**Kick-off: laser head for displacement interferometers**

Builders of wafer stages measure position with interferometers and need a light source that also serves as their length standard. We will build that laser head: 2,000 a year.

**Light**
- One 633 nm beam, 6 mm across, holding two frequencies polarised at right angles, with their beat sent out as an electrical reference.
- Wavelength within 1 part per million, without calibration by the user.
- At least 0.5 mm clear all round the beam on its way out.
- By hand at the front, the user selects full beam, a pencil under 3 mm for alignment, or no beam. Each setting holds itself; turning or moving it takes 0.03 to 0.3 N m if rotary.

**Fixed interfaces**
- Three M6 bolts: two 112 mm apart, the third centred 198 mm behind them.
- Beam 79.5 mm above the mounting surface, within 1 mm.
- One rear connector, MIL-DTL-26482 shell 14, 18 contacts. It brings +15 V at up to 2.5 A and -15 V at up to 0.1 A.

**Limits**
- 400 x 150 x 145 mm without the mating plug; 4 kg.
- At most 30 W once warm. No fan, vents or water; the case stays under 60 °C.

**Duty**
- Runs continuously in a clean room at 0 to 40 °C and is wiped with damp cloths.
- Ready within 10 minutes. Once ready, it stays locked while the room drifts by 10 °C.
- Withstands a 100 N push on the plug and a 10 g bump when bolted down.

**Safety and service**
- Opening the case to any high voltage switches the laser off. A technician can deliberately run it open.
- The light source wears out. Its replacement must need no optical adjustment inside the head.

Processes and suppliers are open.

# The design

**What the wavelength and the room demand**

One part per million rules out a free-running laser diode: at roughly 0.06 nm/K it moves about 95 ppm per degree. A helium-neon tube has its line set by neon, and that line is only some 1.5 GHz wide, or 3 ppm. One part per million is 0.47 GHz, so a lock that close to its centre would meet the need.

The cavity must be short enough for one mode to dominate. At 127 mm the modes are 3×10⁸ / (2 × 0.127) = 1.18 GHz apart. At 200 mm they would be 0.75 GHz apart, and two would run together.

The mirrors press on the square ends of a borosilicate rod with a 1.4 mm bore, so the rod alone sets the cavity length. It grows 127 mm × 3.3×10⁻⁶ = 0.42 µm/K. A piezo stack behind one mirror could take that up, but it would add its own creep to the cavity length. A heater wound on the rod holds its length instead. At 11 ohms it draws 15 / 11 = 1.36 A when fully on.

**Two frequencies without a second heat source**

An acousto-optic shifter could make the second frequency, but it needs a radio-frequency driver and optics to recombine the beams. An axial magnetic field splits the laser line directly. I estimate that 30 mT is needed.

A coil would need 0.03 × 0.1 / µ₀ = 2,400 ampere-turns. In the room around the tube, 60 % filled with copper, that costs about 20 W. Added to 23 W, it breaks the 30 W limit. An alnico sleeve, 63.5 mm outside, 38 mm inside and 100 mm long, needs no power. It weighs 1,485 g, the largest single share of the mass. It covers 98 mm of the 102 mm discharge.

The magnet's stray field reaches the electronics, so no relay is used.

**Stacking the head under 400 mm**

Tube, expander, sampler and shutter stand in line. Laid lengthwise behind them, the 95 mm high-voltage supply would bring the length to about 454 mm; crosswise it would still add 25 mm. The space under the magnet is free, so it lies there and between the legs of the front mount, on a milled plateau of the base that carries its heat away.

The base is die-cast A380, with a 7 mm floor pocketed 4.5 mm from below. A solid plate 85 × 317 × 15 mm would weigh 1.1 kg. The casting is milled where parts seat on it. Its pads are 20 mm above the mounting plane and the mounts add 59.5 mm, which gives the 79.5 mm beam height.

Three feet define the plane without twisting the base. They are milled from 6061-T6 bar, each with a 7.1 mm open slot.

**A glass tube that lets its rod grow**

The envelope and stem are borosilicate, like the rod. The bulb is 36 mm across with a 2 mm wall; one bar outside gives 0.1 × 18 / 2 = 0.9 MPa of hoop compression. The stem's neck is fused round the rod, which leaves the discharge only the bore. At the other end the rod slides in a ground neck with 0.04 mm of diametral play.

A coil spring presses each mirror with about 4 N. The mirrors go in after the flame work, and the end plates are then fused by laser at their rims. The aluminium cathode lines the bulb.

Silicone beds hold the tube in the front mount and the magnet. The rear bed also pots the heater and cathode wires, and a dab of silicone holds the anode lead to the magnet, so a pull on them does not reach the glass seals.

**A source exchanged as one aligned unit**

Tube, magnet, two gravity-cast A356 mounts and expander form one assembly. It is bedded on a jig to the axis of the front mount's nose. Four screws from below hold it. The front pair is countersunk and locates it; the rear pair has 5 mm holes for M4 screws and takes up tolerance. The price is that the head must leave the stage for this exchange.

**From a fine beam to 6 mm**

The beam reaches the expander about 0.85 mm across and diverging. Lenses of -6 and 40 mm widen it about sevenfold, to 6 mm. A quarter-wave plate makes both circular polarisations linear, and a half-wave plate levels them. The barrel and its three cells are turned from 6061-T6. The cells slide and turn before set screws lock them.

Two 5 % splitters in a moulded black body feed two photodiodes. One, behind a liquid crystal, compares the polarisations and steers the heater. The other, behind a 45° polariser, gives the beat.

**Three beam settings in one turn**

A slide would need guides and two end stops. A 43.4 mm acetal turret needs one hub. Its 8 mm port, 2 mm hole and blank wall come round to the beam, and a sprung ball drops into three notches at 17 mm radius. With 4 to 9 N on 35° flanks, the torque is F × tan 35° × 17 mm = 0.05 to 0.11 N m before friction.

**A closed case that cuts the laser**

Two bent covers of 1 mm 5052 sheet sit in grooves of the base and of extruded rails. Moulded PC-ABS panels close the ends; ribs in the rear one carry plug loads to the base.

Each cover presses a switch by 2.5 mm. The switch changes over at 1.5 and bottoms at 3.5, which leaves 1 mm either way. The supply's 0.75 A passes both contacts, rated 1 A. A slide switch on the electronics, not in the model yet, is to permit test running.

**Processes at 2,000 a year**

- The base is die cast and the mounts gravity cast, with draft and with stock on machined faces.
- Panels, turret and sampler body are injection moulded, with 2 mm main walls and cored bosses.
- Covers are laser cut and bent, with holes clear of the bends. Rails share one extruded section.
- The envelope and stem are shaped on a glass lathe, with even walls and rounded shoulders, then annealed and ground.
- Labels are die cut.

Optics, magnet, high-voltage supply, ballast, receptacle, switches, ball plunger and fasteners are bought.

**Order of assembly**

1. Fuse the tube, then pump, bake, fill and seal it.
2. Bed it in the front mount, add magnet and rear mount, pour the rear bed and screw on the expander.
3. Fit feet, supply and ballast to the base, then the laser assembly.
4. Add sampler, control board and the wired rear panel.
5. Fit the covers, the right one carrying both rails, then the front panel with its turret. Apply the labels.

**Check against the brief**

- Size: met, 358.6 × 132 × 128.3 mm over feet and turret, of 400 × 150 × 145 mm.
- Mass: met, 3.4 of 4 kg.
- Bolt pattern, beam height and connector: met as drawn. The slots take M6 bolts on 112 and 198 mm, and the shell 14 receptacle has 18 contacts. The splitters lower the beam to about 79.2 mm, which leaves 0.7 mm of the 1 mm for tolerances.
- Two frequencies and beat output: provided; the 30 mT field is to be tested.
- Wavelength: to be tested on locked heads.
- Beam size: 6 mm by calculation, to be tested.
- Clear way: to be tested, as the margin is thin. The port narrows to 7.9 mm and the two tilted splitters shift the beam by about 0.3 mm, which leaves about 0.6 mm on the tighter side. The tolerances between beam and port must be added up, and the port widened if they exceed 0.1 mm.
- Beam settings: met, with a 2 mm alignment hole, under the 3 mm allowed. Torque is within 0.03 to 0.3 N m by calculation, friction to be tested.
- Supply: not yet shown at +15 V; 1.36 A for the heater and 0.75 A for the tube supply, about 2.2 A with the boards. In a start at 0 °C the colder winding draws about 0.1 A more, which leaves only 0.2 A of the 2.5 A. The boards' draw and the winding's tolerance must be settled, or the heater current limited. The -15 V line is met, at 0.02 of 0.1 A.
- Power when warm: to be tested; 23 W by estimate.
- No fan, vents or water: met.
- Damp wiping: covers and rails are painted, feet anodised and panels plastic. The base's bare aluminium underside is to be tested.
- Case temperature: to be tested. 23 W over 0.17 m² at 10 W/m²K gives a 14 K rise, or 54 °C in a 40 °C room.
- Ready time: to be tested; the estimate is under 8 minutes.
- Continuous clean-room running at 0 to 40 °C and locked through a 10 °C drift: to be tested. Little heater power is left in a hot room. I expect a rise from 20 to 40 °C to break the lock once before it recovers. A 10 °C rise that ends at 40 °C may do the same, so the heater's balance there must be worked out, and the rod run hotter if it falls short.
- 100 N on the plug: to be tested. The connector board has 6.4 mm to the glass behind it and should move about 1.2 mm. The stress in the panel's ribs must still be calculated, and the ribs deepened if it is too high.
- 10 g bump: to be tested, above all for the glass. The feet have margin: taking 334 N sideways at 75 mm height over 112 mm, a foot sees about 225 N and 25 MPa, against a yield of about 275 MPa.
- Laser off when opened: met at both covers, and at the rear panel, which takes the switches clear of the covers once it is drawn back about 12 mm. Removing only the front panel does not trip it, but the supply's high-voltage outlet is 262 mm behind that panel. This stays open: the buyer must say whether that distance is enough, or the front panel needs a switch too.
- Deliberate open running: planned on the electronics, which are not drawn here; the slide switch and its circuit must be drawn, then tested. The test switch must be reset afterwards, or the laser stays off with the covers on.
- Source exchange: provided for; repeat alignment is to be tested.
- 2,000 a year: the processes suit it; not costed.

design.py (build123d, millimetres) builds the pieces and their assembly, and ends with product, the parts list, where each made piece names the folder of its shop programs. Its other words: bodies: what moves as one, the first standing still; joins: how the copies of a body hold; joints: a tree, each at 0 in the pose drawn; after: joints that move first; holds_by: the pair that keeps a setting, or hand, or load; followers: pushed along until they touch; cables: drawn only; order: each copy with the way it comes from, and how far; show: about six seconds of the product at work; stands: false if it is held, hung or bolted down; mounted: what a wall, door or bench holds; set: formed after fitting; in_place: wound, tied or threaded where it sits; yearly: how many are made in a year; spec: the ratings, loads, sizes and flows of such a product; harnesses: wires and cables with their ends, holds and runs, cut to length; fills: oil, gas, sand, potting or vacuum in a vessel, not drawn. Part 1 of 2:

FILE: design.py
"""Two-frequency helium-neon laser head. The rear panel's face is y = 0, and the beam leaves toward +y."""
import math

from build123d import *


# Case
CASE_L, CASE_W, CASE_LOW, CASE_TOP, CASE_R = 325.2, 106.4, 11.4, 128.3, 6.5
CASE_H, CASE_Z = CASE_TOP - CASE_LOW, (CASE_TOP + CASE_LOW) / 2
BEAM_Z = 79.5
WALL, PANEL_D, DRAFT = 2, 5, 1
COVER_INSET, COVER_T, COVER_R = 2.5, 1, 2.5
COVER_X, COVER_LOW, COVER_TOP = CASE_W / 2 - COVER_INSET, CASE_LOW + COVER_INSET, CASE_TOP - COVER_INSET
TAB_W, TAB_R = 9.6, 1
COVER_Y = WALL + COVER_T + TAB_R
SCREW_X, SCREW_Z = 43.5, 117.5
FRONT_LUG_X, FRONT_LUG_Z = 30, 2 * CASE_Z - SCREW_Z
LUG_X, LUG_Z, LUG_THREAD = 39, 20, 8  # screws under the seals
CLINCH_HOLE = 4.2
RAIL_W, RAIL_WEB, RAIL_LIP, GROOVE_W, EDGE_PLAY = 9.5, 2.4, 1.2, 1.4, 0.5
RAIL_Y, RAIL_PLAY = WALL + EDGE_PLAY, 0.2  # the ends lie in pockets of the panels
STAKE_X, STAKE_END, STAKE_D, STAKE_H = 3.3, 8, 1.2, 0.6  # lugs of the rails in holes of the right cover
TOP_RAIL_L = CASE_L - 2 * RAIL_Y

# Rear panel
LAMP_X, LAMP_ZS, LEAD_PITCH = -35.7, [108.3 - 5.1 * i for i in range(4)], 2.54
SERIAL_AT, SERIAL_RECESS, SERIAL_SIZE, RECESS_D = (-15.2, 118.4), (39.5, 15), (32, 12.7), 0.5
WARNING_Z, WARNING_SIZE = 29.5, (38, 26)
SEAL_X, SEAL_SIZE = 35, (28.5, 9.5)
LABEL_T, LABEL_R = 0.1, 1
PANEL_RIB_XS, PANEL_RIB_ZS, PANEL_RIB_T, PANEL_RIB_H, GUIDE_PLAY = (8, 42.5), (28, 111), 1.2, 6, 0.1
SOCKET_AT, SOCKET_HOLE, SOCKET_SQUARE = (25.4, 58.2), 25, 23  # MIL-DTL-26482 shell 14, insert 14-18 in position X
SOCKET_SCREWS = [(SOCKET_AT[0] + s * SOCKET_SQUARE / 2, SOCKET_AT[1] - s * SOCKET_SQUARE / 2) for s in (-1, 1)]
CONTACT_PITCH, TOP_ROW = 3.3, 2.25  # A and L stand a quarter of a row further out
CONTACTS = [(i * CONTACT_PITCH / 2, j * CONTACT_PITCH * math.sin(math.radians(60))) for i, j in (
    (1, TOP_ROW), (3, 1), (4, 0), (3, -1), (2, -2), (0, -2), (-2, -2), (-3, -1), (-4, 0), (-3, 1), (-1, TOP_ROW),
    (-1, 1), (1, 1), (2, 0), (1, -1), (-1, -1), (-2, 0), (0, 0))]  # A to U, seen from the tails
SHELL_TAG_T, SHELL_TAG_BEND, SHELL_TAG_HOLE = 0.3, 4.5, 3.3  # it earths the shell through the board
SHELL_TAG_AT = (SHELL_TAG_BEND / math.sqrt(2) - SOCKET_SCREWS[0][0], SHELL_TAG_BEND / math.sqrt(2) + SOCKET_SCREWS[0][1])

# Base, with heights from its underside, and feet
BASE_W, BASE_END, BASE_T, POCKET_D, STOCK = 85, 293.5, 7, 4.5, 0.5
KERB_H, PAD_H, GROOVE_X, EDGE_BREAK = 15, 8.6, 40, 0.4
PAD_Z = CASE_LOW + PAD_H
RIB_X, RIB_W, RIB_BOSS_YS = 11.25, 3.5, (74, 111, 228.5, 267.5)
MOUNT_X, MOUNT_YS, MOUNT_CBORE = 31.75, (50, 144), (10, 3.5)
EARTH_X, EARTH_Y = 28.5, 14
TAG_T, LOCK_T, COVER_LOCK_T = 0.8, 0.5, 0.4  # earth tag and toothed washers
BLIND_THREAD = 6
SHELF_Z, SHELF_T, SHELF_END = 5.6, 2.4, CASE_L - WALL - COVER_T  # it runs on over the covers to the front panel
FRONT_LUG_XS = (-SCREW_X, -FRONT_LUG_X, FRONT_LUG_X, SCREW_X)
BASE_LABEL_AT, BASE_LABEL_SIZE = (-24, 92), (16, 36)
BOTTOM_RAIL_L = CASE_L - RAIL_Y - BASE_END - EDGE_PLAY
FOOT_L, FOOT_W, FOOT_T, FOOT_PAD, FOOT_CORNER = 66, 25, 6.5, 26, 4
FOOT_TOE, FOOT_LIFT, FOOT_RELIEF = 20, 2.5, 0.5
SLOT_W, SLOT_L = 7.1, 13.7  # for M6 bolts on 112 x 198
FOOT_HOLES, FOOT_CBORE, FOOT_SEAT = (12, 31), 8, 7
SIDE_FOOT_Y, REAR_FOOT_Y = 185.6, 43.3
FOOT_SCREWS = [p for h in FOOT_HOLES for p in ((h, SIDE_FOOT_Y), (-h, SIDE_FOOT_Y), (0, REAR_FOOT_Y - h))]

# Plasma tube, along z from its middle
TUBE_Y = sum(MOUNT_YS) / 2
BULB_R, NECK_R, GLASS, NECK_BORE = 18, 8, 2, 12.1
TAIL, SHOULDER, SHOULDER_R, SEAM, MOUTH = -77, 50, 4, -38, 68
MOUTH_TILT = 1  # so that the window's reflections miss the cavity
MOUTH_FACE = Plane.XY.offset(MOUTH + 0.05).rotated((MOUTH_TILT, 0, 0))
ROD_D, ROD_BORE, ROD_L, CROSS_HOLE = 12.06, 1.4, 127, 1.6
MIRROR_T, SPRING_L, SPRING_D, SPRING_WIRE = 3, 6, 9, 0.7
ROD_Z = TAIL + SPRING_L + MIRROR_T
ANODE_Z, ANODE_R, ANODE_L, OUTLET_Z = -64, 3, 12, 38
HEATER_R, HEATER_L = 6.6, 68
CATHODE_Z, CATHODE_L, CATHODE_T, CATHODE_ROLL, CATHODE_CURL = -14, 60, 0.5, 345, 270
CATHODE_R = BULB_R - GLASS - CATHODE_T
HOOP_Z, HOOP_WIRE, HOOP_ARC = 20, 0.8, 320
HOOP_R = CATHODE_R - HOOP_WIRE / 2 + 0.04  # it presses the cathode on the glass
PIN_D, PIN_HOLE, PIN_BEND, PIN_ANGLE = 1, 1.1, 2, 45
SEAL_Z, PIN_START, PIN_KNEE, PIN_TAIL, GETTER_Z = -56, -43, -40.5, 36, -20
PIN_R = (HEATER_R + CATHODE_R) / 2
PIN_CRANK = PIN_R - HEATER_R - PIN_D / 2
PIN_SLOPE = (PIN_CRANK - 2 * PIN_BEND * (1 - math.cos(math.radians(PIN_ANGLE)))) / math.sin(math.radians(PIN_ANGLE))
PIN_PLACES = ((PIN_R, 0), (0, PIN_R), (-PIN_R, 0))  # heater, heater, cathode
EXHAUST_AT, EXHAUST_D, EXHAUST_BORE, EXHAUST_L, EXHAUST_TIP = (8.8, 8.8), 3, 1.6, 11, 3
TIP_OUTER, TIP_INNER = [(EXHAUST_D / 2, 0), (1, EXHAUST_TIP, 0.8), (0, EXHAUST_TIP)], [(EXHAUST_BORE / 2, 0), (0, EXHAUST_TIP - 1)]
STEM_OUTER = [(NECK_R, TAIL), (NECK_R, -SHOULDER, 2), (BULB_R, -SHOULDER, SHOULDER_R), (BULB_R, SEAM)]
STEM_INNER = [(NECK_R - GLASS, TAIL), (NECK_R - GLASS, GLASS - SHOULDER, 4), (BULB_R - GLASS, GLASS - SHOULDER, 2), (BULB_R - GLASS, SEAM)]
ENVELOPE_OUTER = [(BULB_R, SEAM), (BULB_R, SHOULDER, SHOULDER_R), (NECK_R, SHOULDER, 2), (NECK_R, MOUTH + 0.3)]
ENVELOPE_INNER = [(BULB_R - GLASS, SEAM), (BULB_R - GLASS, SHOULDER - GLASS, 2), (NECK_R - GLASS, SHOULDER - GLASS, 4), (NECK_R - GLASS, MOUTH + 0.3)]
MAGNET_D, MAGNET_BORE, MAGNET_Z, MAGNET_L = 63.5, 38, -60, 100
DAM_D, DAM_BORE, DAM_T, DAM_Z = 40, 30, 3, SHOULDER - 1  # foam rings on both shoulders hold the poured beds back

# Mounts, about the beam, along z from a mount's inner face
SEAT_D, SEAT_DEEP, BED_D = 63.6, 4, 41
MOUNT_W, MOUNT_T, MOUNT_DROP, MOUNT_STOCK, MOUNT_THREAD = 70, 16, BEAM_Z - PAD_Z, 1.2, 9
MOUNT_FACE = MAGNET_Z + MAGNET_L - SEAT_DEEP
MOUNT_SCREW = MOUNT_YS[1] - TUBE_Y - MOUNT_FACE
SPOT_X, SPOT_D, STANDOFF_YS, STANDOFF_L, STANDOFF_THREAD, STANDOFF_SINK = 33.4, 12, (24, -24), 6, 7, 3.5
NOSE_D, NOSE_L, NOSE_BORE = 40, 36, 20

# Expander and wave plates
BARREL_Y = TUBE_Y + MOUNT_FACE + NOSE_L
BARREL_D, BARREL_L, BARREL_WALL, BARREL_WAY, BARREL_STEP = 22, 62, 6, 10, 25
FLANGE_D, FLANGE_T, FLANGE_PCD, FLANGE_HOLE = 38, 3, 31, 4  # the wide holes let the barrel be centred on the beam
FLANGE_SCREWS = [(FLANGE_PCD / 2 * math.sin(math.tau * i / 3), FLANGE_PCD / 2 * math.cos(math.tau * i / 3)) for i in range(3)]
SMALL_LENS_D, SMALL_LENS_T, SMALL_SEAT, SMALL_STOP = 6, 3, 6.4, 4  # the lens is shifted to point the beam, and then cemented
FIT, OPTIC_D, OPTIC_PLAY = 0.06, 12, 0.1  # anodising takes 0.02 of the fit
CELL_SEAT, CELL_L, CELL_FLOOR, CELL_ZS = 16, 10, 7, (28, 39, 50)
TOMMY_D, TOMMY_DEEP, TOMMY_Z, TOMMY_N = 1.5, 1.5, 2, 12
WINDOW_W, WINDOW_ZS = 8, (CELL_ZS[0] + TOMMY_Z, CELL_ZS[2] + TOMMY_Z)

# Sampler
SAMPLER_Y, SAMPLER_W, SAMPLER_L, SAMPLER_H, SAMPLER_FLANGE = 260, 46, 54, 78, 2.5
SAMPLER_FOOT, TROUGH_W, WAY_W = (78, 58), 15.4, 11.4
SAMPLER_R = WALL / 2  # inside corners; outside ones are a wall larger
SAMPLER_HOLES = [(x, y) for x in (-35, 35) for y in (-18, 18)]
SAMPLER_BOSS_X, SAMPLER_BOSS_L, SPLITTER_YS, RAMP = 14.6, 9, (-10, 10), 7.5
DIODE_H, DIODE_PITCH, CRYSTAL_PITCH = 3.2, 5.08, 14

# Shutter
TURRET_Z, TURRET_D, TURRET_H, TURRET_GAP = 68, 43.4, 10.5, 0.2
PORT_D, ALIGN_D, BEARING_D, BEARING_L, HUB_PLAY, END_PLAY = 8, 2, 6.5, 10, 0.1, 0.1
HUB_L = TURRET_GAP + BEARING_L + END_PLAY
DETENT_R, NOTCH, NOTCH_FLANK = 17, 0.6, math.radians(35)
BALL_R, BALL_STROKE, PLUNGER_L, PLUNGER_PROUD = 1.25, 0.8, 9, 0.1

# Electrics
PCB, LEAD_HOLE = 1.6, 1
BOARD_Y, BOARD_HOLES = 10, [(x, z) for x in (-24, 24) for z in (34, 104)]
CONNECTOR_OUTLINE, CONTROL_OUTLINE, SAMPLER_OUTLINE = (-46, 28, 46, 113), (-69, -51, 53, 34), (-22, -27, 22, 27)
CONTROL_HOLES = [(TUBE_Y - y, v) for y in MOUNT_YS for v in STANDOFF_YS]
SWITCH_Z, SWITCH_SIZE, SWITCH_PINS = 82, (12, 7, 6.4), (-6, -10, -2)
SWITCH_FREE, SWITCH_STROKE, SWITCH_PRESSED = 7, 3.5, 2.5  # it has changed over at 1.5
SWITCH_X = COVER_X - COVER_T - SWITCH_FREE + SWITCH_PRESSED
SUPPLY_Y, SUPPLY_SIZE = 63, (38, 95, 25)
SUPPLY_WELL, WELL_DEEP, SUPPLY_TAB, SUPPLY_TAB_L, SUPPLY_LEADS = (3, 9), 7, (13, 18), 7, (14, 7)
SUPPLY_PADS = [(x, y) for y in RIB_BOSS_YS[:2] for x in (-RIB_X, RIB_X)]
BALLAST_D, BALLAST_L, CLIP_T, CLIP_REACH = 10, 30, 1.2, 13
BALLAST_AT = (-24, EARTH_Y + CLIP_REACH, PAD_Z + CLIP_T + BALLAST_D / 2)
CAP_D, CAP_L = 6, 12

MOUNT_SCREWS = [(x, y) for y in MOUNT_YS for x in (-MOUNT_X, MOUNT_X)]
SAMPLER_SCREWS = [(x, SAMPLER_Y + y) for x, y in SAMPLER_HOLES]
EARTH_SCREWS = [(x, EARTH_Y) for x in (-EARTH_X, EARTH_X)]
PITCH = {2.5: 0.45, 3: 0.5, 4: 0.7}
UP, DOWN = (Align.CENTER, Align.CENTER, Align.MIN), (Align.CENTER, Align.CENTER, Align.MAX)
CUT = Mode.SUBTRACT


# Features that several pieces share
def peg(d, root, tip, draft=DRAFT, mode=Mode.ADD):
    """A drafted boss or cored hole, d across at its root."""
    radii = (d / 2, d / 2 - abs(tip - root) * math.tan(math.radians(draft)))
    with Locations((0, 0, min(root, tip))):
        Cone(*(radii if tip > root else radii[::-1]), abs(tip - root), align=UP, mode=mode)


def downward(sketch, depth, draft, mode=CUT):
    """A drafted pocket or rib that narrows downward from its sketch."""
    extrude(-sketch.face(), amount=depth, taper=draft, mode=mode)


def blend(builder, z, r=0.5):
    """Rounds the edges that the last feature left at a height."""
    fillet(builder.edges(Select.LAST).filter_by_position(Axis.Z, z - 0.01, z + 0.01), r)


def span(x0, y0, x1, y1, r=0, mode=Mode.ADD):
    """A rectangle between two corners."""
    with Locations(((x0 + x1) / 2, (y0 + y1) / 2)):
        if r:
            RectangleRounded(abs(x1 - x0), abs(y1 - y0), r, mode=mode)
        else:
            Rectangle(abs(x1 - x0), abs(y1 - y0), mode=mode)


def tapped(d, depth):
    """A blind thread, with its tap drill two pitches deeper."""
    Cylinder(d / 2, depth, align=DOWN, mode=CUT)
    Cylinder((d - PITCH[d]) / 2, depth + 2 * PITCH[d], align=DOWN, mode=CUT)


def ring(outer, bore, length):
    with BuildPart() as part:
        Cylinder(outer / 2, length, align=UP)
        if bore:
            Hole(bore / 2)
    return part.part


def plate(width, height, thickness, r=0):
    with BuildPart() as part:
        with BuildSketch():
            span(-width / 2, -height / 2, width / 2, height / 2, r)
        extrude(amount=thickness)
    return part.part


# Case
def under_shelf():
    with BuildPart() as room:
        with BuildSketch(Plane.XY.offset(-STOCK)):
            span(-CASE_W / 2, BASE_END, CASE_W / 2, CASE_L)
        extrude(amount=SHELF_Z + STOCK, taper=3)
        blend(room, SHELF_Z)
    return room.part


def base_casting():
    half, inner, outer = BASE_W / 2, RIB_X - RIB_W / 2, RIB_X + RIB_W / 2
    with BuildSketch(Plane.XY.offset(KERB_H)) as tray:
        span(2 - half, PANEL_D + 2, half - 2, BASE_END - 2)
        with Locations((-LUG_X, PANEL_D), (LUG_X, PANEL_D)):
            Rectangle(7, 24, mode=CUT)
        fillet(tray.vertices(), 1.5)
    with BuildSketch(Plane.XY.offset(KERB_H)) as shelf:
        span(2 - half, BASE_END, half - 2, SHELF_END - 2)
        with Locations((-FRONT_LUG_X, SHELF_END), (FRONT_LUG_X, SHELF_END)):
            Rectangle(7, 24, mode=CUT)
        fillet(shelf.vertices(), 1.5)
    with BuildSketch(Plane.XY.offset(BASE_T)) as corings:  # over the feet
        span(-38.5, 172, 38.5, 202, 2)
        span(-15, 10, 15, 45, 2)
    with BuildPart() as base:
        with BuildSketch(Plane.XY.offset(-STOCK)) as outline:
            span(-half, PANEL_D - 0.8, half, SHELF_END)
            span(-SCREW_X - 4, SHELF_END - 12, SCREW_X + 4, SHELF_END + 0.8)
            fillet(outline.vertices(), 1.5)
        extrude(amount=KERB_H + STOCK, taper=1.5)
        add(under_shelf(), mode=CUT)
        for hollow, depth in ((tray, KERB_H - BASE_T), (shelf, KERB_H - SHELF_Z - SHELF_T), (corings, 3.5)):
            for face in hollow.sketch.faces():
                downward(face, depth, 3)
                blend(base, face.center().Z - depth, 0.8)
        with BuildSketch(Plane.XY.offset(BASE_T)):  # the supply's heat sink
            span(-SUPPLY_SIZE[0] / 2, SUPPLY_Y, SUPPLY_SIZE[0] / 2, SUPPLY_Y + SUPPLY_SIZE[1], 2)
        extrude(amount=PAD_H + STOCK - BASE_T, taper=3)
        blend(base, BASE_T)
        for places, d in ((MOUNT_SCREWS, 13), (SAMPLER_SCREWS, 7), (EARTH_SCREWS, 10)):
            with Locations(*places):
                peg(d, BASE_T, PAD_H + STOCK, 3)
            blend(base, BASE_T)
        with Locations(*FOOT_SCREWS):
            peg(9, 3, PAD_H, 3)
        with BuildSketch(Plane.XY.offset(-STOCK)) as pockets:
            for y0, y1, reach in ((49, 141, 34), (146.5, 169, 37), (205, 290, 32)):
                for x0, x1 in ((-reach, -outer), (-inner, inner), (outer, reach)):
                    span(x0, y0, x1, y1)
            for side in (-1, 1):
                span(18 * side, 8.5, 36 * side, 42)
            with Locations(*MOUNT_SCREWS):
                Circle(7.5, mode=CUT)
            with Locations(*[(x, y) for x in (-RIB_X, RIB_X) for y in RIB_BOSS_YS]):
                Circle(3.25, mode=CUT)
            fillet(pockets.vertices(), 1.5)
        extrude(amount=POCKET_D + STOCK, taper=3, mode=CUT)
        blend(base, POCKET_D, 0.8)
        with BuildSketch(Plane.XY.offset(2)):  # raised floors round the two rear holes
            for side in (-1, 1):
                span(17 * side, 8, 37 * side, 21)
        extrude(amount=POCKET_D - 2, taper=-3)
    return base.part


def make_base():
    with BuildPart() as base:
        add(base_casting())
        split(bisect_by=Plane.XY)
        split(bisect_by=Plane.XZ.offset(-PANEL_D), keep=Keep.BOTTOM)
        split(bisect_by=Plane.XZ.offset(-SHELF_END))
        chamfer(base.faces().sort_by(Axis.Z)[0].outer_wire().edges(), EDGE_BREAK)
        with Locations((0, SUPPLY_Y + SUPPLY_SIZE[1] / 2, PAD_H)):
            Box(*SUPPLY_SIZE, align=UP, mode=CUT)
        for places, d in ((MOUNT_SCREWS, 14), (SAMPLER_SCREWS + EARTH_SCREWS, 10)):
            with Locations(*[(x, y, PAD_H) for x, y in places]):
                Cylinder(d / 2, 1, align=UP, mode=CUT)
        with BuildSketch(Plane.XY.offset(COVER_INSET + (COVER_T - GROOVE_W) / 2)):
            for side in (-1, 1):
                span(side * GROOVE_X, 0, side * BASE_W, CASE_L)
        extrude(amount=GROOVE_W, mode=CUT)
        with Locations(*FOOT_SCREWS, *EARTH_SCREWS):
            Hole(2)
        with Locations(*[(x, y, PAD_H) for x, y in SAMPLER_SCREWS + SUPPLY_PADS]):
            tapped(3, BLIND_THREAD)
        with Locations(*[Location((x, PANEL_D, LUG_Z - CASE_LOW), (90, 0, 0)) for x in (-LUG_X, LUG_X)]):
            tapped(3, LUG_THREAD)
        with Locations(*[Location((x, SHELF_END, FRONT_LUG_Z - CASE_LOW), (-90, 0, 0)) for x in FRONT_LUG_XS]):
            tapped(3, LUG_THREAD)
        from_below = [Location(p, (180, 0, 0)) for p in MOUNT_SCREWS]
        with Locations(*from_below[:2]):
            CounterBoreHole(2.5, MOUNT_CBORE[0] / 2, MOUNT_CBORE[1])
        with Locations(*from_below[2:]):
            CounterSinkHole(2.25, 4.5, counter_sink_angle=90)
    return base.part


def make_foot():
    with BuildPart() as foot:
        with BuildSketch(Plane.XZ):
            span(0, FOOT_LIFT, FOOT_L - FOOT_TOE, CASE_LOW)
            span(FOOT_L - FOOT_PAD, 0, FOOT_L, FOOT_T)
        extrude(amount=FOOT_W / 2, both=True)
        chamfer(foot.edges().filter_by(Axis.Z).group_by(Axis.X)[0], FOOT_CORNER)
        with BuildSketch(), Locations((FOOT_L, 0)):
            SlotOverall(2 * SLOT_L, SLOT_W)
        extrude(amount=FOOT_T, mode=CUT)
        with Locations(*[Location((x, 0, 0), (180, 0, 0)) for x in FOOT_HOLES]):
            CounterBoreHole(2.25, FOOT_CBORE / 2, FOOT_SEAT)
    return foot.part


def cover_shell():
    with BuildPart() as tab:
        with BuildSketch():
            span(0, WALL, COVER_X, 20, TAB_R + COVER_T)
            span(0, WALL + COVER_T, COVER_X - COVER_T, 20, TAB_R, CUT)
            span(SCREW_X - TAB_W / 2, 0, COVER_X, COVER_Y, mode=Mode.INTERSECT)
        extrude(amount=TAB_W / 2, both=True)
        with Locations(Location((SCREW_X, 0, 0), (90, 0, 0))):
            Hole(CLINCH_HOLE / 2)
    with BuildPart() as cover:
        with BuildSketch(Plane.XZ.offset(-COVER_Y)):
            span(-COVER_X, COVER_LOW, COVER_X, COVER_TOP, COVER_R + COVER_T)
            offset(amount=-COVER_T, mode=CUT)
            span(-CASE_W, 0, RAIL_WEB / 2 + EDGE_PLAY, CASE_TOP, mode=CUT)
        extrude(amount=2 * COVER_Y - CASE_L)
        with BuildSketch():
            span(0, 0, GROOVE_X + EDGE_PLAY, BASE_END + EDGE_PLAY)
        extrude(amount=CASE_Z, mode=CUT)
        with Locations((0, 0, SCREW_Z)):
            add(tab.part)
        with Locations((0, CASE_L, SCREW_Z), (0, CASE_L, FRONT_LUG_Z)):
            add(tab.part.mirror(Plane.XZ))
    return cover.part


def make_left_cover():
    return cover_shell().mirror(Plane.YZ)


def make_right_cover():
    with BuildPart() as cover:
        add(cover_shell())
        for z, length in ((COVER_TOP, TOP_RAIL_L), (COVER_LOW, BOTTOM_RAIL_L)):
            with Locations(*[(STAKE_X, CASE_L - RAIL_Y - along, z) for along in (STAKE_END, length - STAKE_END)]):
                Hole(STAKE_D / 2, 2 * COVER_T)
    return cover.part


def rail_section(crimp):
    """The outer lip lies on the covers at y = 0; one inner lip is crimped on the right cover's bare edge"""
    half, web, low = RAIL_W / 2, RAIL_WEB / 2, -GROOVE_W - RAIL_LIP
    with BuildSketch() as section:
        span(-half, low + crimp, 0, RAIL_LIP)
        span(-web, low, half, RAIL_LIP)
        span(web, -GROOVE_W, half, 0, mode=CUT)
        span(-half, crimp - GROOVE_W, -web, 0, mode=CUT)
        fillet([v for v in section.vertices() if math.dist((v.X, v.Y), (-web, low)) > 1], 0.4)
    return section.sketch


def make_rail(length, crimp=GROOVE_W - COVER_T):
    with BuildPart() as rail:
        extrude(rail_section(crimp), amount=length)
        if crimp:  # the punch drives two lugs out of the lip, which hold and earth the rail
            for y, mode in ((-COVER_T, Mode.ADD), (-COVER_T - RAIL_LIP, CUT)):
                with Locations((-STAKE_X, y, STAKE_END), (-STAKE_X, y, length - STAKE_END)):
                    Cylinder(STAKE_D / 2, STAKE_H, rotation=(-90, 0, 0), align=UP, mode=mode)
    return rail.part


def panel_shell(*rail_zs):
    """The face is z = 0, and y is the height over the mounting plane."""
    with BuildPart() as shell:
        with BuildSketch(Plane.XY.offset(-PANEL_D)), Locations((0, CASE_Z)):
            RectangleRounded(CASE_W, CASE_H, CASE_R)
        extrude(amount=PANEL_D, taper=DRAFT)
        fillet(shell.edges().group_by(Axis.Z)[-1], 1)
        with BuildSketch(Plane.XY.offset(-PANEL_D)), Locations((0, CASE_Z)):
            RectangleRounded(CASE_W - 2 * WALL, CASE_H - 2 * WALL, CASE_R - COVER_INSET)
        extrude(amount=PANEL_D - WALL, taper=DRAFT, mode=CUT)
        fillet(shell.edges(Select.LAST).group_by(Axis.Z)[-1], 0.5)
        with BuildSketch(Plane.XY.offset(-PANEL_D)), Locations(*[(0, z) for z in rail_zs]):
            RectangleRounded(RAIL_W + 2 * RAIL_PLAY, 2 * (RAIL_LIP + RAIL_PLAY), 0.4)
        extrude(amount=PANEL_D - WALL, taper=DRAFT, mode=CUT)
    return shell.part


def make_rear_panel():
    with BuildSketch() as recess, Locations(SERIAL_AT):
        RectangleRounded(*SERIAL_RECESS, 1.5)
    with BuildSketch() as relief, Locations((0, CASE_LOW)):  # over the rear foot
        Rectangle(FOOT_W + 2, 2 * FOOT_RELIEF)
    half = PANEL_RIB_T / 2
    with BuildSketch(Plane.XY.offset(-WALL)) as ribs:  # they carry the plug, and stop each cover at its switch
        for x in PANEL_RIB_XS:
            span(x - half, PANEL_RIB_ZS[0], x + half, PANEL_RIB_ZS[1])
        span(PANEL_RIB_XS[1], SWITCH_Z - half, COVER_X - COVER_T - GUIDE_PLAY, SWITCH_Z + half)
        mirror(about=Plane.YZ)
    with BuildPart() as panel:
        add(panel_shell(COVER_TOP))
        downward(recess.sketch, RECESS_D, 5)
        downward(relief.sketch, PANEL_D, DRAFT)
        for rib in ribs.sketch.faces():
            downward(rib, PANEL_RIB_H, 0.5, Mode.ADD)
            blend(panel, -WALL, 0.4)
        with Locations((0, SWITCH_Z, -WALL)), GridLocations(2 * (COVER_X + GUIDE_PLAY) + PANEL_RIB_T, 0, 2, 1):  # outer guides
            Box(PANEL_RIB_T, 3, PANEL_D - WALL, align=DOWN)
        with Locations(*BOARD_HOLES):
            peg(6, -WALL, -BOARD_Y)
            blend(panel, -WALL)
            peg(2.4, -BOARD_Y, -1.4, 0.5, CUT)
        with Locations((-LUG_X, LUG_Z), (LUG_X, LUG_Z)):
            peg(8, -WALL, -PANEL_D)
            blend(panel, -WALL)
            CounterSinkHole(1.7, 3.4, counter_sink_angle=90)
        with BuildSketch(Plane.XY.offset(-WALL)):  # the ribs run on past the screws, and bear on the base
            for x in PANEL_RIB_XS:
                span(x - half, LUG_Z - 4, x + half, PANEL_RIB_ZS[0] + 1)
            mirror(about=Plane.YZ)
        extrude(amount=WALL - PANEL_D)
        with Locations((-SCREW_X, SCREW_Z), (SCREW_X, SCREW_Z)):
            Hole(2)
        with Locations(*[(LAMP_X, z) for z in LAMP_ZS]):
            Hole(1.75)
        with Locations(SOCKET_AT):
            Hole(SOCKET_HOLE / 2)
        with Locations(*SOCKET_SCREWS):
            CounterSinkHole(1.45, 2.5, counter_sink_angle=90)
    return panel.part


def make_front_panel():
    with BuildPart() as panel:
        add(panel_shell(COVER_TOP, COVER_LOW))
        with Locations((-SCREW_X, SCREW_Z), (SCREW_X, SCREW_Z)):
            Hole(2)
        with Locations((-SCREW_X, FRONT_LUG_Z), (SCREW_X, FRONT_LUG_Z)):  # room for the heads of the covers' earthing screws
            Hole(3.5)
        with Locations((-FRONT_LUG_X, FRONT_LUG_Z), (FRONT_LUG_X, FRONT_LUG_Z)):  # these centre the panel on the base
            peg(8, -WALL, SHELF_END - CASE_L)
            blend(panel, -WALL)
            CounterSinkHole(1.6, 3.4, counter_sink_angle=90)
        with Locations((0, BEAM_Z)):
            Hole(PORT_D / 2 + 0.5)
        with Locations((0, TURRET_Z)):
            peg(BEARING_D + 3.5, -WALL, -BEARING_L)
            blend(panel, -WALL)
            Hole(BEARING_D / 2)
        with Locations((0, TURRET_Z - DETENT_R)):
            peg(7.5, -WALL, -PLUNGER_L)
            blend(panel, -WALL)
            Hole(2)
    return panel.part


def turret_moulding():
    roof = TURRET_H - WALL
    with BuildPart() as turret:
        peg(TURRET_D, 0, TURRET_H)
        fillet(turret.edges().group_by(Axis.Z)[-1], 1.5)
        peg(TURRET_D - 2 * WALL, 0, roof, mode=CUT)
        blend(turret, roof)
        peg(2 * DETENT_R + 1.6, roof, 0, 0.5)  # the ball's track
        blend(turret, roof)
        peg(2 * DETENT_R - 1.4, 0, roof, 0.5, CUT)
        blend(turret, roof)
        peg(BEARING_D + 0.5, roof, -HUB_L, 0.5)
        blend(turret, roof)
        peg(2.4, -HUB_L, roof, 0.5, CUT)
        with BuildSketch(Plane.XZ.offset(DETENT_R), Plane.YZ.offset(-DETENT_R), Plane.XZ.offset(-DETENT_R)):  # open, shut, aligning
            Polygon((-NOTCH / math.tan(NOTCH_FLANK), 0), (NOTCH / math.tan(NOTCH_FLANK), 0), (0, NOTCH), align=None)
        extrude(amount=1.5, both=True, mode=CUT)
        with PolarLocations(TURRET_D / 2 + 1.4, 24, 7.5):  # finger flutes
            peg(4, TURRET_H, 0, mode=CUT)
        for side, d in ((1, PORT_D), (-1, ALIGN_D)):
            with Locations((0, side * (BEAM_Z - TURRET_Z))):
                peg(d, TURRET_H, roof, mode=CUT)
    return turret.part


def make_turret():
    with BuildPart() as turret:
        add(turret_moulding())
        with Locations((0, 0, -HUB_L)):  # the hub is turned to fit
            add(ring(2 * BEARING_D, BEARING_D - HUB_PLAY, HUB_L - END_PLAY), mode=CUT)
    return turret.part


def make_label(size):
    return plate(*size, LABEL_T, LABEL_R)


# Plasma tube
def blown_glass(outer, inner):
    corners = outer + inner[::-1]
    with BuildPart() as glass:
        with BuildSketch(Plane.XZ) as section:
            Polygon(*[c[:2] for c in corners], align=None)
            for r, z, radius in (c for c in corners if len(c) == 3):
                fillet(section.vertices().sort_by_distance((r, z))[0], radius)
        revolve(axis=Axis.Z)
    return glass.part


def make_envelope():
    with BuildPart() as envelope:
        add(blown_glass(ENVELOPE_OUTER, ENVELOPE_INNER))
        Hole(NECK_BORE / 2)
        split(bisect_by=MOUTH_FACE, keep=Keep.BOTTOM)
    return envelope.part


def make_stem():
    with BuildPart() as stem:
        add(blown_glass(STEM_OUTER, STEM_INNER))
        Hole(NECK_BORE / 2, -TAIL)
        with Locations(*PIN_PLACES):
            Hole(PIN_HOLE / 2, -TAIL)
        with Locations(EXHAUST_AT):
            Hole(EXHAUST_BORE / 2, -TAIL)
        with Locations((0, 0, ANODE_Z)):
            Cylinder(PIN_HOLE / 2, BULB_R, rotation=(90, 0, 0), align=UP, mode=CUT)
    return stem.part


def make_exhaust_tube():
    return ring(EXHAUST_D, EXHAUST_BORE, EXHAUST_L)


def make_exhaust_tip():  # the exhaust tube's own end, melted shut after the fill; a piece of its own
    return blown_glass(TIP_OUTER, TIP_INNER)


def make_tail_plate():
    return ring(2 * NECK_R, 0, GLASS)


def make_bore_rod():
    with BuildPart() as rod:
        add(ring(ROD_D, ROD_BORE, ROD_L))
        with Locations((0, 0, ANODE_Z - ROD_Z), (0, 0, OUTLET_Z - ROD_Z)):  # the discharge enters and leaves here
            Cylinder(CROSS_HOLE / 2, ROD_D, rotation=(90, 0, 0), align=UP, mode=CUT)
    return rod.part


def make_heater():
    return ring(2 * HEATER_R, ROD_D, HEATER_L)


def make_cathode():
    """A sleeve with an open seam that lines the bulb; one edge is curled round its lead."""
    r = CATHODE_R + CATHODE_T / 2
    with BuildPart() as cathode:
        with BuildSketch():
            with BuildLine():
                CenterArc((0, 0), r, 180, CATHODE_ROLL)
                flat = Line((-r, 0), (-r, CATHODE_T))
                JernArc(flat @ 1, flat % 1, (PIN_D + CATHODE_T) / 2, -CATHODE_CURL)
            trace(line_width=CATHODE_T)
        extrude(amount=CATHODE_L, dir=(0, 0, 1))
    return cathode.part


def make_cathode_spring():
    with BuildPart() as hoop:
        with BuildSketch(Plane.XZ), Locations((HOOP_R, 0)):
            Circle(HOOP_WIRE / 2)
        revolve(axis=Axis.Z, revolution_arc=HOOP_ARC)
    return hoop.part


def make_mirror_spring():
    return ring(SPRING_D, SPRING_D - 2 * SPRING_WIRE, SPRING_L)


def make_anode_pin():
    return ring(PIN_D, 0, ANODE_L)


def make_lead_pin():
    with BuildPart() as pin:
        with BuildLine(Plane.XZ):
            shank = Line((0, 0), (0, PIN_KNEE - PIN_START))
            knee = JernArc(shank @ 1, shank % 1, PIN_BEND, PIN_ANGLE)
            slope = PolarLine(knee @ 1, PIN_SLOPE, 90 + PIN_ANGLE)
            heel = JernArc(slope @ 1, slope % 1, PIN_BEND, -PIN_ANGLE)
            PolarLine(heel @ 1, PIN_TAIL, 90)
        with BuildSketch():
            Circle(PIN_D / 2)
        sweep()
    return pin.part


# Mounts and optics
def mount_casting(nose):
    half, sole = MOUNT_W / 2, -MOUNT_DROP - MOUNT_STOCK
    side = [(25.5, sole), (38, sole), (38, -50), (half, -44), (half, half)]
    with BuildPart() as mount:
        with BuildSketch() as outline:
            right = [(22, -33.5 if nose else -36), (22, -48)] + side
            Polygon(*right, *[(-x, y) for x, y in right[::-1]], align=None)
            fillet(outline.vertices().filter_by_position(Axis.Y, -51, -30), 3)
            fillet(outline.vertices().group_by(Axis.Y)[-1], 10)
        extrude(amount=MOUNT_T if nose else MOUNT_T + MOUNT_STOCK, taper=2)
        if nose:
            peg(BED_D + 9, MOUNT_T, MOUNT_T + 10, 42)
            peg(NOSE_D, MOUNT_T, NOSE_L + MOUNT_STOCK, 2)
            peg(SEAT_D - 2 * MOUNT_STOCK, 0, SEAT_DEEP - MOUNT_STOCK, 2, CUT)
            blend(mount, SEAT_DEEP - MOUNT_STOCK, 1.5)
            peg(BED_D, 0, MOUNT_T, 2, CUT)
            blend(mount, MOUNT_T, 1.5)
        else:
            peg(SEAT_D - 2 * MOUNT_STOCK, 0, MOUNT_T + MOUNT_STOCK, 2, CUT)
    return mount.part


def tube_mount(nose):
    side = 1 if nose else -1  # toward the control board
    with BuildPart() as mount:
        add(mount_casting(nose))
        split(bisect_by=Plane.XZ.offset(MOUNT_DROP), keep=Keep.BOTTOM)
        split(bisect_by=Plane.XY.offset(NOSE_L if nose else MOUNT_T), keep=Keep.BOTTOM)
        Cylinder(SEAT_D / 2, SEAT_DEEP if nose else MOUNT_T, align=UP, mode=CUT)
        with Locations(*[Location((x, -MOUNT_DROP, MOUNT_SCREW), (90, 0, 0)) for x in (-MOUNT_X, MOUNT_X)]):
            tapped(4, MOUNT_THREAD)
        with Locations(*[Location((side * SPOT_X, y, MOUNT_SCREW), (0, 90 * side, 0)) for y in STANDOFF_YS]):
            Cylinder(SPOT_D / 2, 2, align=UP, mode=CUT)
            tapped(3, STANDOFF_THREAD)
            CounterSinkHole(1.5, STANDOFF_SINK / 2, 1, 90)
        if nose:
            Hole(NOSE_BORE / 2)
            with Locations(*[(x, y, NOSE_L) for x, y in FLANGE_SCREWS]):
                tapped(3, BLIND_THREAD)
    return mount.part


def make_rear_mount():
    return tube_mount(False)


def make_front_mount():
    return tube_mount(True)


def make_bed_dam():
    return ring(DAM_D, DAM_BORE, DAM_T)


def glass_room(outer):
    """The room that a half of the tube takes up."""
    return blown_glass(outer, [(0, outer[0][1]), (0, outer[-1][1])])


def make_front_bed():
    with BuildPart() as bed:
        peg(BED_D, MOUNT_FACE, DAM_Z, 2)
        split(bisect_by=Plane.XY.offset(MAGNET_Z + MAGNET_L))
        add(glass_room(ENVELOPE_OUTER), mode=CUT)
    return bed.part


def make_rear_bed():
    """It pots the pins and their soldered wires, and so keeps every pull off the seals."""
    with BuildPart() as bed:
        with Locations((0, 0, MAGNET_Z)):
            Cylinder(MAGNET_BORE / 2, -MAGNET_Z - DAM_Z - DAM_T, align=UP)
            Cylinder(DAM_BORE / 2, -MAGNET_Z - SHOULDER, align=UP)
        add(glass_room(STEM_OUTER), mode=CUT)
        with Locations(*[Location((x, y, MAGNET_Z), (180, 0, 0)) for x, y in PIN_PLACES]):
            CounterBoreHole(PIN_D / 2, 1, SEAL_Z - MAGNET_Z)
        with Locations(EXHAUST_AT):
            Hole(EXHAUST_D / 2, -TAIL)
    return bed.part


def make_barrel():
    with BuildPart() as barrel:
        Cylinder(BARREL_D / 2, BARREL_L, align=UP)
        Cylinder(FLANGE_D / 2, FLANGE_T, align=UP)
        chamfer(barrel.edges().group_by(Axis.Z)[0] + barrel.edges().group_by(Axis.Z)[-1], 0.5)
        with Locations(*FLANGE_SCREWS):
            Hole(FLANGE_HOLE / 2)
        Hole(SMALL_STOP / 2)
        Hole(SMALL_SEAT / 2, SMALL_LENS_T)
        with Locations((0, 0, BARREL_L)):
            CounterBoreHole(BARREL_WAY / 2, CELL_SEAT / 2, BARREL_L - BARREL_STEP, BARREL_L - BARREL_WALL)
        chamfer(barrel.edges().group_by(Axis.Z)[-1].sort_by(SortBy.RADIUS)[0], 0.5)
        with BuildSketch(Plane.XZ):
            SlotCenterPoint((0, sum(WINDOW_ZS) / 2), (0, WINDOW_ZS[1]), WINDOW_W)
        extrude(amount=-BARREL_D, mode=CUT)
        with Locations(*[(0, 0, z + CELL_L / 2) for z in CELL_ZS]):
            Cylinder(1.5, BARREL_D, rotation=(0, 90, 0), align=UP, mode=CUT)
    return barrel.part


def make_optic_cell():
    with BuildPart() as cell:
        Cylinder((CELL_SEAT - FIT) / 2, CELL_L, align=UP)
        chamfer(cell.edges().filter_by(GeomType.CIRCLE), 0.5)
        with Locations((0, 0, CELL_L)):
            CounterBoreHole(BARREL_WAY / 2, (OPTIC_D + OPTIC_PLAY) / 2, CELL_L - CELL_FLOOR)
        with Locations((0, 0, TOMMY_Z)), PolarLocations(CELL_SEAT / 2, TOMMY_N, 90):  # for the setting pin
            Cylinder(TOMMY_D / 2, 2 * TOMMY_DEEP, rotation=(0, 90, 0), mode=CUT)
    return cell.part


def sampler_channel(width):
    floor = BEAM_Z - PAD_Z - RAMP
    with BuildPart() as channel:
        with BuildSketch(Plane.XY.offset(SAMPLER_H)) as mouth:
            Rectangle(width, SAMPLER_FOOT[1])
        downward(mouth.sketch, SAMPLER_H - floor, DRAFT, Mode.ADD)
        blend(channel, floor, SAMPLER_R)
    return channel.part


def make_sampler_body():
    beam, deck = BEAM_Z - PAD_Z, SAMPLER_H - WALL
    with BuildPart() as body:
        with BuildSketch():
            RectangleRounded(SAMPLER_W, SAMPLER_L, 5)
        extrude(amount=SAMPLER_H, taper=DRAFT)
        add(sampler_channel(TROUGH_W), mode=CUT)
        fillet(body.edges(Select.NEW) + body.edges().group_by(Axis.Z)[-1], SAMPLER_R + WALL)
        offset(amount=-WALL, openings=body.faces().sort_by(Axis.Z)[0])
        with BuildSketch():
            RectangleRounded(*SAMPLER_FOOT, 4)
            RectangleRounded(SAMPLER_W - WALL, SAMPLER_L - WALL, 4, mode=CUT)
        extrude(amount=SAMPLER_FLANGE, taper=DRAFT)
        fillet(body.faces().filter_by(Plane.XY).sort_by(Axis.Z)[1].inner_wires()[0].edges(), SAMPLER_R)
        with BuildSketch(Plane.YZ), Locations(*[(y, beam) for y in SPLITTER_YS]):  # 45 degree ledges for the splitters
            Polygon((-RAMP, -RAMP), (RAMP + 1, -RAMP), (RAMP + 0.5, RAMP - 0.5), (RAMP - 0.5, RAMP - 0.5), align=None)
        extrude(amount=TROUGH_W / 2, both=True)
        add(sampler_channel(WAY_W), mode=CUT)
        with Locations((-SAMPLER_BOSS_X, 0), (SAMPLER_BOSS_X, 0)):
            peg(6, deck, SAMPLER_H - SAMPLER_BOSS_L)
            blend(body, deck)
            peg(2.4, SAMPLER_H, SAMPLER_H - SAMPLER_BOSS_L, 0.5, CUT)
        with Locations(*SAMPLER_HOLES):
            Hole(1.7)
    return body.part


# Bare boards
def board(outline, screws, leads=(), tags=()):
    with BuildPart() as part:
        with BuildSketch():
            span(*outline)
            for places, d in ((screws, 3.2), (leads, LEAD_HOLE), (tags, SHELL_TAG_HOLE)):
                for place in places:
                    with Locations(place):
                        Circle(d / 2, mode=CUT)
        extrude(amount=PCB)
    return part.part


def make_connector_board():
    return board(CONNECTOR_OUTLINE, BOARD_HOLES,
                 [(x - SOCKET_AT[0], y + SOCKET_AT[1]) for x, y in CONTACTS]
                 + [(s * LEAD_PITCH / 2 - LAMP_X, z) for z in LAMP_ZS for s in (-1, 1)]
                 + [(s * (SWITCH_X + x), SWITCH_Z) for x in SWITCH_PINS for s in (-1, 1)], [SHELL_TAG_AT])


def make_control_board():
    return board(CONTROL_OUTLINE, CONTROL_HOLES)


def make_sampler_board():
    return board(SAMPLER_OUTLINE, [(-SAMPLER_BOSS_X, 0), (SAMPLER_BOSS_X, 0)],
                 [(s * DIODE_PITCH / 2, y) for y in SPLITTER_YS for s in (-1, 1)]
                 + [(0, SPLITTER_YS[1] + s * CRYSTAL_PITCH / 2) for s in (-1, 1)])


# Bought parts
def make_receptacle_shell():
    with BuildPart() as shell:
        with BuildSketch():
            RectangleRounded(28.6, 28.6, 2.8)
            with GridLocations(SOCKET_SQUARE, SOCKET_SQUARE, 2, 2):
                Circle(1.5, mode=CUT)
        extrude(amount=-1.6)
        Cylinder(11.1, 12, align=UP)
        Cylinder(10.5, BOARD_Y - WALL - 1, align=DOWN)
        with Locations((0, 0, 8.5)), PolarLocations(11.1, 3, 52):  # bayonet pins
            Cylinder(1, 2.6, rotation=(0, 90, 0))
        with Locations((0, 0, 12)):
            CounterBoreHole(8.3, 9.6, 11)
            for angle, width in ((0, 3.2), (105, 1.6), (140, 1.6), (215, 1.6), (265, 1.6)):  # keyways
                with PolarLocations(9.6, 1, angle):
                    Box(1.7, width, 11, align=DOWN, mode=CUT)
    return shell.part


def make_receptacle_insert():
    with BuildPart() as insert:
        Cylinder(8.3, 11.5, align=UP)
        Cylinder(8.3, BOARD_Y - WALL - 1, align=DOWN)
        with Locations(*CONTACTS):
            Cylinder(0.35, BOARD_Y + 1, align=DOWN)
            with Locations((0, 0, 11.5)):
                CounterSinkHole(0.6, 1, 8, 90)
    return insert.part


def make_lamp():
    with BuildPart() as lamp:
        Cylinder(1.6, 5.2, align=UP)
        fillet(lamp.edges().group_by(Axis.Z)[-1], 1.5)
        Cylinder(1.9, 1, align=UP)
        with GridLocations(LEAD_PITCH, 0, 2, 1):
            Cylinder(0.3, 9, align=DOWN)
    return lamp.part


def make_shell_tag():
    with BuildPart() as tag:
        with BuildSketch():
            Circle(2.75)
            span(0, -1.5, SHELL_TAG_BEND, 1.5)
            Circle(1.6, mode=CUT)
        extrude(amount=SHELL_TAG_T)
        with Locations((SHELL_TAG_BEND, 0)):
            Box(SHELL_TAG_T, 3, 7.8, align=UP)
    return tag.part


def make_cover_switch():
    with BuildPart() as case:
        with BuildSketch():
            span(-SWITCH_SIZE[0], -SWITCH_SIZE[1] / 2, 0, SWITCH_SIZE[1] / 2, 0.5)
        extrude(amount=SWITCH_SIZE[2])
        with Locations(*[(x, 0) for x in SWITCH_PINS]):
            Cylinder(0.4, 3.3, align=DOWN)
        with Locations(Location((0, 0, SWITCH_SIZE[2] / 2), (0, 90, 0))):
            Hole(1.55, 3 + SWITCH_STROKE)
    return case.part


def make_switch_plunger():
    with BuildPart() as plunger:
        with Locations(Location((SWITCH_FREE - SWITCH_PRESSED, 0, SWITCH_SIZE[2] / 2), (0, 90, 0))):
            Cylinder(1.5, 3 + SWITCH_FREE, align=DOWN)
        fillet(plunger.edges().sort_by(Axis.X)[-1], 1)
    return plunger.part


def make_supply():
    with BuildPart() as block:
        with BuildSketch():
            span(-SUPPLY_SIZE[0] / 2, 0, SUPPLY_SIZE[0] / 2, SUPPLY_SIZE[1], 2)
        extrude(amount=SUPPLY_SIZE[2])
        with Locations(*[(x, y - SUPPLY_Y) for x, y in SUPPLY_PADS]):
            Hole(1.75)
        with BuildSketch(Plane.XZ), Locations(SUPPLY_WELL):  # the high-voltage pin stands in a well
            Circle(CAP_D / 2 + 0.1)
            Circle(PIN_D / 2, mode=CUT)
        extrude(amount=-WELL_DEEP, mode=CUT)
        with BuildSketch(Plane.XZ), Locations(SUPPLY_TAB):
            Rectangle(2.8, 0.5)
        extrude(amount=SUPPLY_TAB_L)
    return block.part


def make_ballast_clip():
    r = BALLAST_D / 2 + CLIP_T
    with BuildPart() as clip:
        with BuildSketch(Plane.YZ):
            Circle(r)
            span(-CLIP_REACH - 5, -r, 0, 2 * CLIP_T - r)
            Circle(BALLAST_D / 2 - 0.02, mode=CUT)
        extrude(amount=5, both=True)
        with Locations((0, -CLIP_REACH)):
            Hole(2.2)
    return clip.part


def make_anode_clip():
    with BuildPart() as cap:
        Cylinder(CAP_D / 2, CAP_L, align=DOWN)
        Hole(PIN_D / 2, ANODE_R + ANODE_L - NECK_R)
    return cap.part


def make_diverging_lens():
    with BuildPart() as lens:
        Cylinder(SMALL_LENS_D / 2, SMALL_LENS_T, align=UP)
        with Locations((0, 0, -5.75), (0, 0, SMALL_LENS_T + 5.75)):
            Sphere(6.4, mode=CUT)
    return lens.part


def make_collimating_lens():
    with BuildPart() as lens:
        with BuildSketch(Plane.XZ):
            with BuildLine():
                Polyline((0, 2.5), (0, 0), (OPTIC_D / 2, 0), (OPTIC_D / 2, 1.6))
                TangentArc((0, 2.5), (OPTIC_D / 2, 1.6), tangent=(1, 0))
            make_face()
        revolve(axis=Axis.Z)
    return lens.part


def make_photodiode():
    with BuildPart() as diode:
        Cylinder(4.15, DIODE_H, align=DOWN)
        Cylinder(4.6, 0.4, align=DOWN)
        with GridLocations(DIODE_PITCH, 0, 2, 1):
            Cylinder(0.25, 3, align=UP)
    return diode.part


def make_liquid_crystal():
    with BuildPart() as cell, Locations((0, 0, -DIODE_H - 2.5)):
        Box(12, CRYSTAL_PITCH + 2, 1.1, align=DOWN)
        Box(12, CRYSTAL_PITCH - 2, 1.1, align=UP)
        with GridLocations(0, CRYSTAL_PITCH, 1, 2):
            Cylinder(0.4, 8.5, align=UP)
    return cell.part


def make_plunger_body():
    with BuildPart() as body:
        Cylinder(2, PLUNGER_L, align=DOWN)
        Hole(BALL_R + 0.02, 5.5)
        with Locations((0, 0, -PLUNGER_L)):
            Box(4, 0.6, 1.4, mode=CUT)
    return body.part


def make_plunger_ball():
    with BuildPart() as ball, Locations((0, 0, BALL_STROKE - BALL_R)):
        Sphere(BALL_R)
    return ball.part


def drive(top, d, key):
    """A hexagon socket for a key, or a cross recess."""
    with BuildPart(mode=Mode.PRIVATE) as recess:
        with BuildSketch(Plane.XY.offset(top)):
            if key:
                RegularPolygon(key / 2, 6, major_radius=False)
            else:
                Rectangle(d, d / 4)
                Rectangle(d / 4, d)
        extrude(amount=-0.45 * d)
    add(recess.part, mode=CUT)


def make_screw(d, length, head, height, key=0):
    with BuildPart() as screw:
        Cylinder(head / 2, height, align=UP)
        fillet(screw.edges().group_by(Axis.Z)[-1], 0.4 if key else height / 2)
        Cylinder(d / 2, length, align=DOWN)
        drive(height, d, key)
    return screw.part


def make_sunk_screw(d, length, head, key=0):
    with BuildPart() as screw:
        Cone(d / 2, head / 2, (head - d) / 2, align=DOWN)
        Cylinder(d / 2, length, align=DOWN)
        drive(0, d, key)
    return screw.part


def make_set_screw():
    with BuildPart() as screw:
        Cylinder(1.5, 4, align=DOWN)
        chamfer(screw.edges().group_by(Axis.Z)[0], 0.35)
        drive(0, 3, 1.5)
    return screw.part


def make_hexagon(flats, height, d, thread, stud=0):
    with BuildPart() as part:
        with BuildSketch():
            RegularPolygon(flats / 2, 6, major_radius=False, rotation=30)
        extrude(amount=height)
        with Locations((0, 0, height)):
            Hole(d / 2, thread)
        if stud:
            Cylinder(d / 2, stud, align=DOWN)
    return part.part


def make_lock_washer(d, bore, thickness):
    with BuildPart() as washer:
        add(ring(2 * d, bore, thickness))
        with PolarLocations(d, 8):
            Box(d / 2, d / 4, 2, mode=CUT)
    return washer.part


def make_clinch_nut():
    with BuildPart() as nut:
        Cylinder(3.15, 1.5, align=UP)
        Cylinder(CLINCH_HOLE / 2, 0.9, align=DOWN)
        Hole(1.5)
    return nut.part

# Places: a piece's z looks to the rear, to the front or to the left, with its y upward
def aft(x, y, z):
    return Location(Plane((x, y, z), (1, 0, 0), (0, -1, 0)))


def fore(x, y, z):
    return Location(Plane((x, y, z), (-1, 0, 0), (0, 1, 0)))


def left(x, y, z):
    return Location(Plane((x, y, z), (0, -1, 0), (-1, 0, 0)))


def in_tube(z):
    return fore(0, TUBE_Y + z, BEAM_Z)


def in_barrel(z):
    return fore(0, BARREL_Y + z, BEAM_Z)


STANDOFFS = [(y, BEAM_Z + v) for y in MOUNT_YS for v in STANDOFF_YS]
CONTROL_X, SAMPLER_TOP = -SPOT_X - STANDOFF_L, PAD_Z + SAMPLER_H
HUB_Y, BALL_Y = CASE_L - BEARING_L - END_PLAY, CASE_L + TURRET_GAP + NOTCH - BALL_R / math.cos(NOTCH_FLANK)
BALL_PROUD = BALL_Y + BALL_R - CASE_L - PLUNGER_PROUD

if __name__ == "__main__":
    foot, lamp, lead_pin, cell, set_screw = make_foot(), make_lamp(), make_lead_pin(), make_optic_cell(), make_set_screw()
    screw, washer, tapping_screw, clinch_nut = make_screw(3, 8, 5.6, 2.4), ring(7, 3.2, 0.5), make_screw(2.9, 9.5, 5.5, 2.4), make_clinch_nut()
    pan_places = ([aft(x, 0, SCREW_Z) for x in (-SCREW_X, SCREW_X)] + [fore(x, CASE_L, SCREW_Z) for x in (-SCREW_X, SCREW_X)]
                  + [Pos(x, y, PAD_Z + SAMPLER_FLANGE) for x, y in SAMPLER_SCREWS] + [in_barrel(FLANGE_T) * Pos(*p) for p in FLANGE_SCREWS])
    bond_places = [fore(x, SHELF_END + COVER_T, FRONT_LUG_Z) for x in (-SCREW_X, SCREW_X)]  # these screws tie and earth the covers to the base
    nut_places = [fore(x, WALL + 1.6, z) for x, z in SOCKET_SCREWS]
    switch_places = [fore(-SWITCH_X, BOARD_Y + PCB, SWITCH_Z), fore(SWITCH_X, BOARD_Y + PCB, SWITCH_Z) * Rot(Z=180)]
    assembly = Compound(children=[
        Pos(0, 0, CASE_LOW) * make_base(),  # Base-1
        Pos(*BASE_LABEL_AT, CASE_LOW + POCKET_D - LABEL_T) * make_label(BASE_LABEL_SIZE),  # Base label-1
        *[Pos(0, y) * Rot(Z=a) * foot for y, a in ((SIDE_FOOT_Y, 0), (SIDE_FOOT_Y, 180), (REAR_FOOT_Y, -90))],  # Foot
        *[Pos(x, y, FOOT_SEAT) * Rot(X=180) * make_screw(4, 12, 7, 4, 3) for x, y in FOOT_SCREWS],  # Foot screw
        Pos() * make_left_cover(),  # Left cover-1
        Pos() * make_right_cover(),  # Right cover-1
        *[fore(x, WALL + COVER_T, SCREW_Z) * clinch_nut for x in (-SCREW_X, SCREW_X)],  # Clinch nut
        *[aft(x, CASE_L - WALL - COVER_T, SCREW_Z) * clinch_nut for x in (-SCREW_X, SCREW_X)],  # Clinch nut
        fore(0, RAIL_Y, COVER_TOP) * make_rail(TOP_RAIL_L),  # Top rail-1
        fore(0, CASE_L - RAIL_Y, COVER_LOW) * Rot(X=180) * make_rail(BOTTOM_RAIL_L),  # Bottom rail-1
        aft(0, 0, 0) * make_rear_panel(),  # Rear panel-1
        fore(0, CASE_L, 0) * make_front_panel(),  # Front panel-1
        *[place * washer for place in pan_places],  # Washer
        *[place * Pos(Z=0.5) * screw for place in pan_places],  # Pan screw
        *[place * make_lock_washer(3, 3.2, COVER_LOCK_T) for place in bond_places],  # Cover lock washer
        *[place * Pos(Z=COVER_LOCK_T) * screw for place in bond_places],  # Pan screw
        *[fore(x, CASE_L - 0.05, FRONT_LUG_Z) * make_sunk_screw(3, 10, 6.7, 2) for x in (-FRONT_LUG_X, FRONT_LUG_X)],  # Front panel screw
        *[aft(x, 0.05, LUG_Z) * make_sunk_screw(3, 12, 6.7, 2) for x in (-LUG_X, LUG_X)],  # Panel screw
        aft(SERIAL_AT[0], RECESS_D, SERIAL_AT[1]) * make_label(SERIAL_SIZE),  # Serial label-1
        aft(0, 0, WARNING_Z) * make_label(WARNING_SIZE),  # Warning label-1
        *[aft(x, 0, LUG_Z) * make_label(SEAL_SIZE) for x in (-SEAL_X, SEAL_X)],  # Tamper label
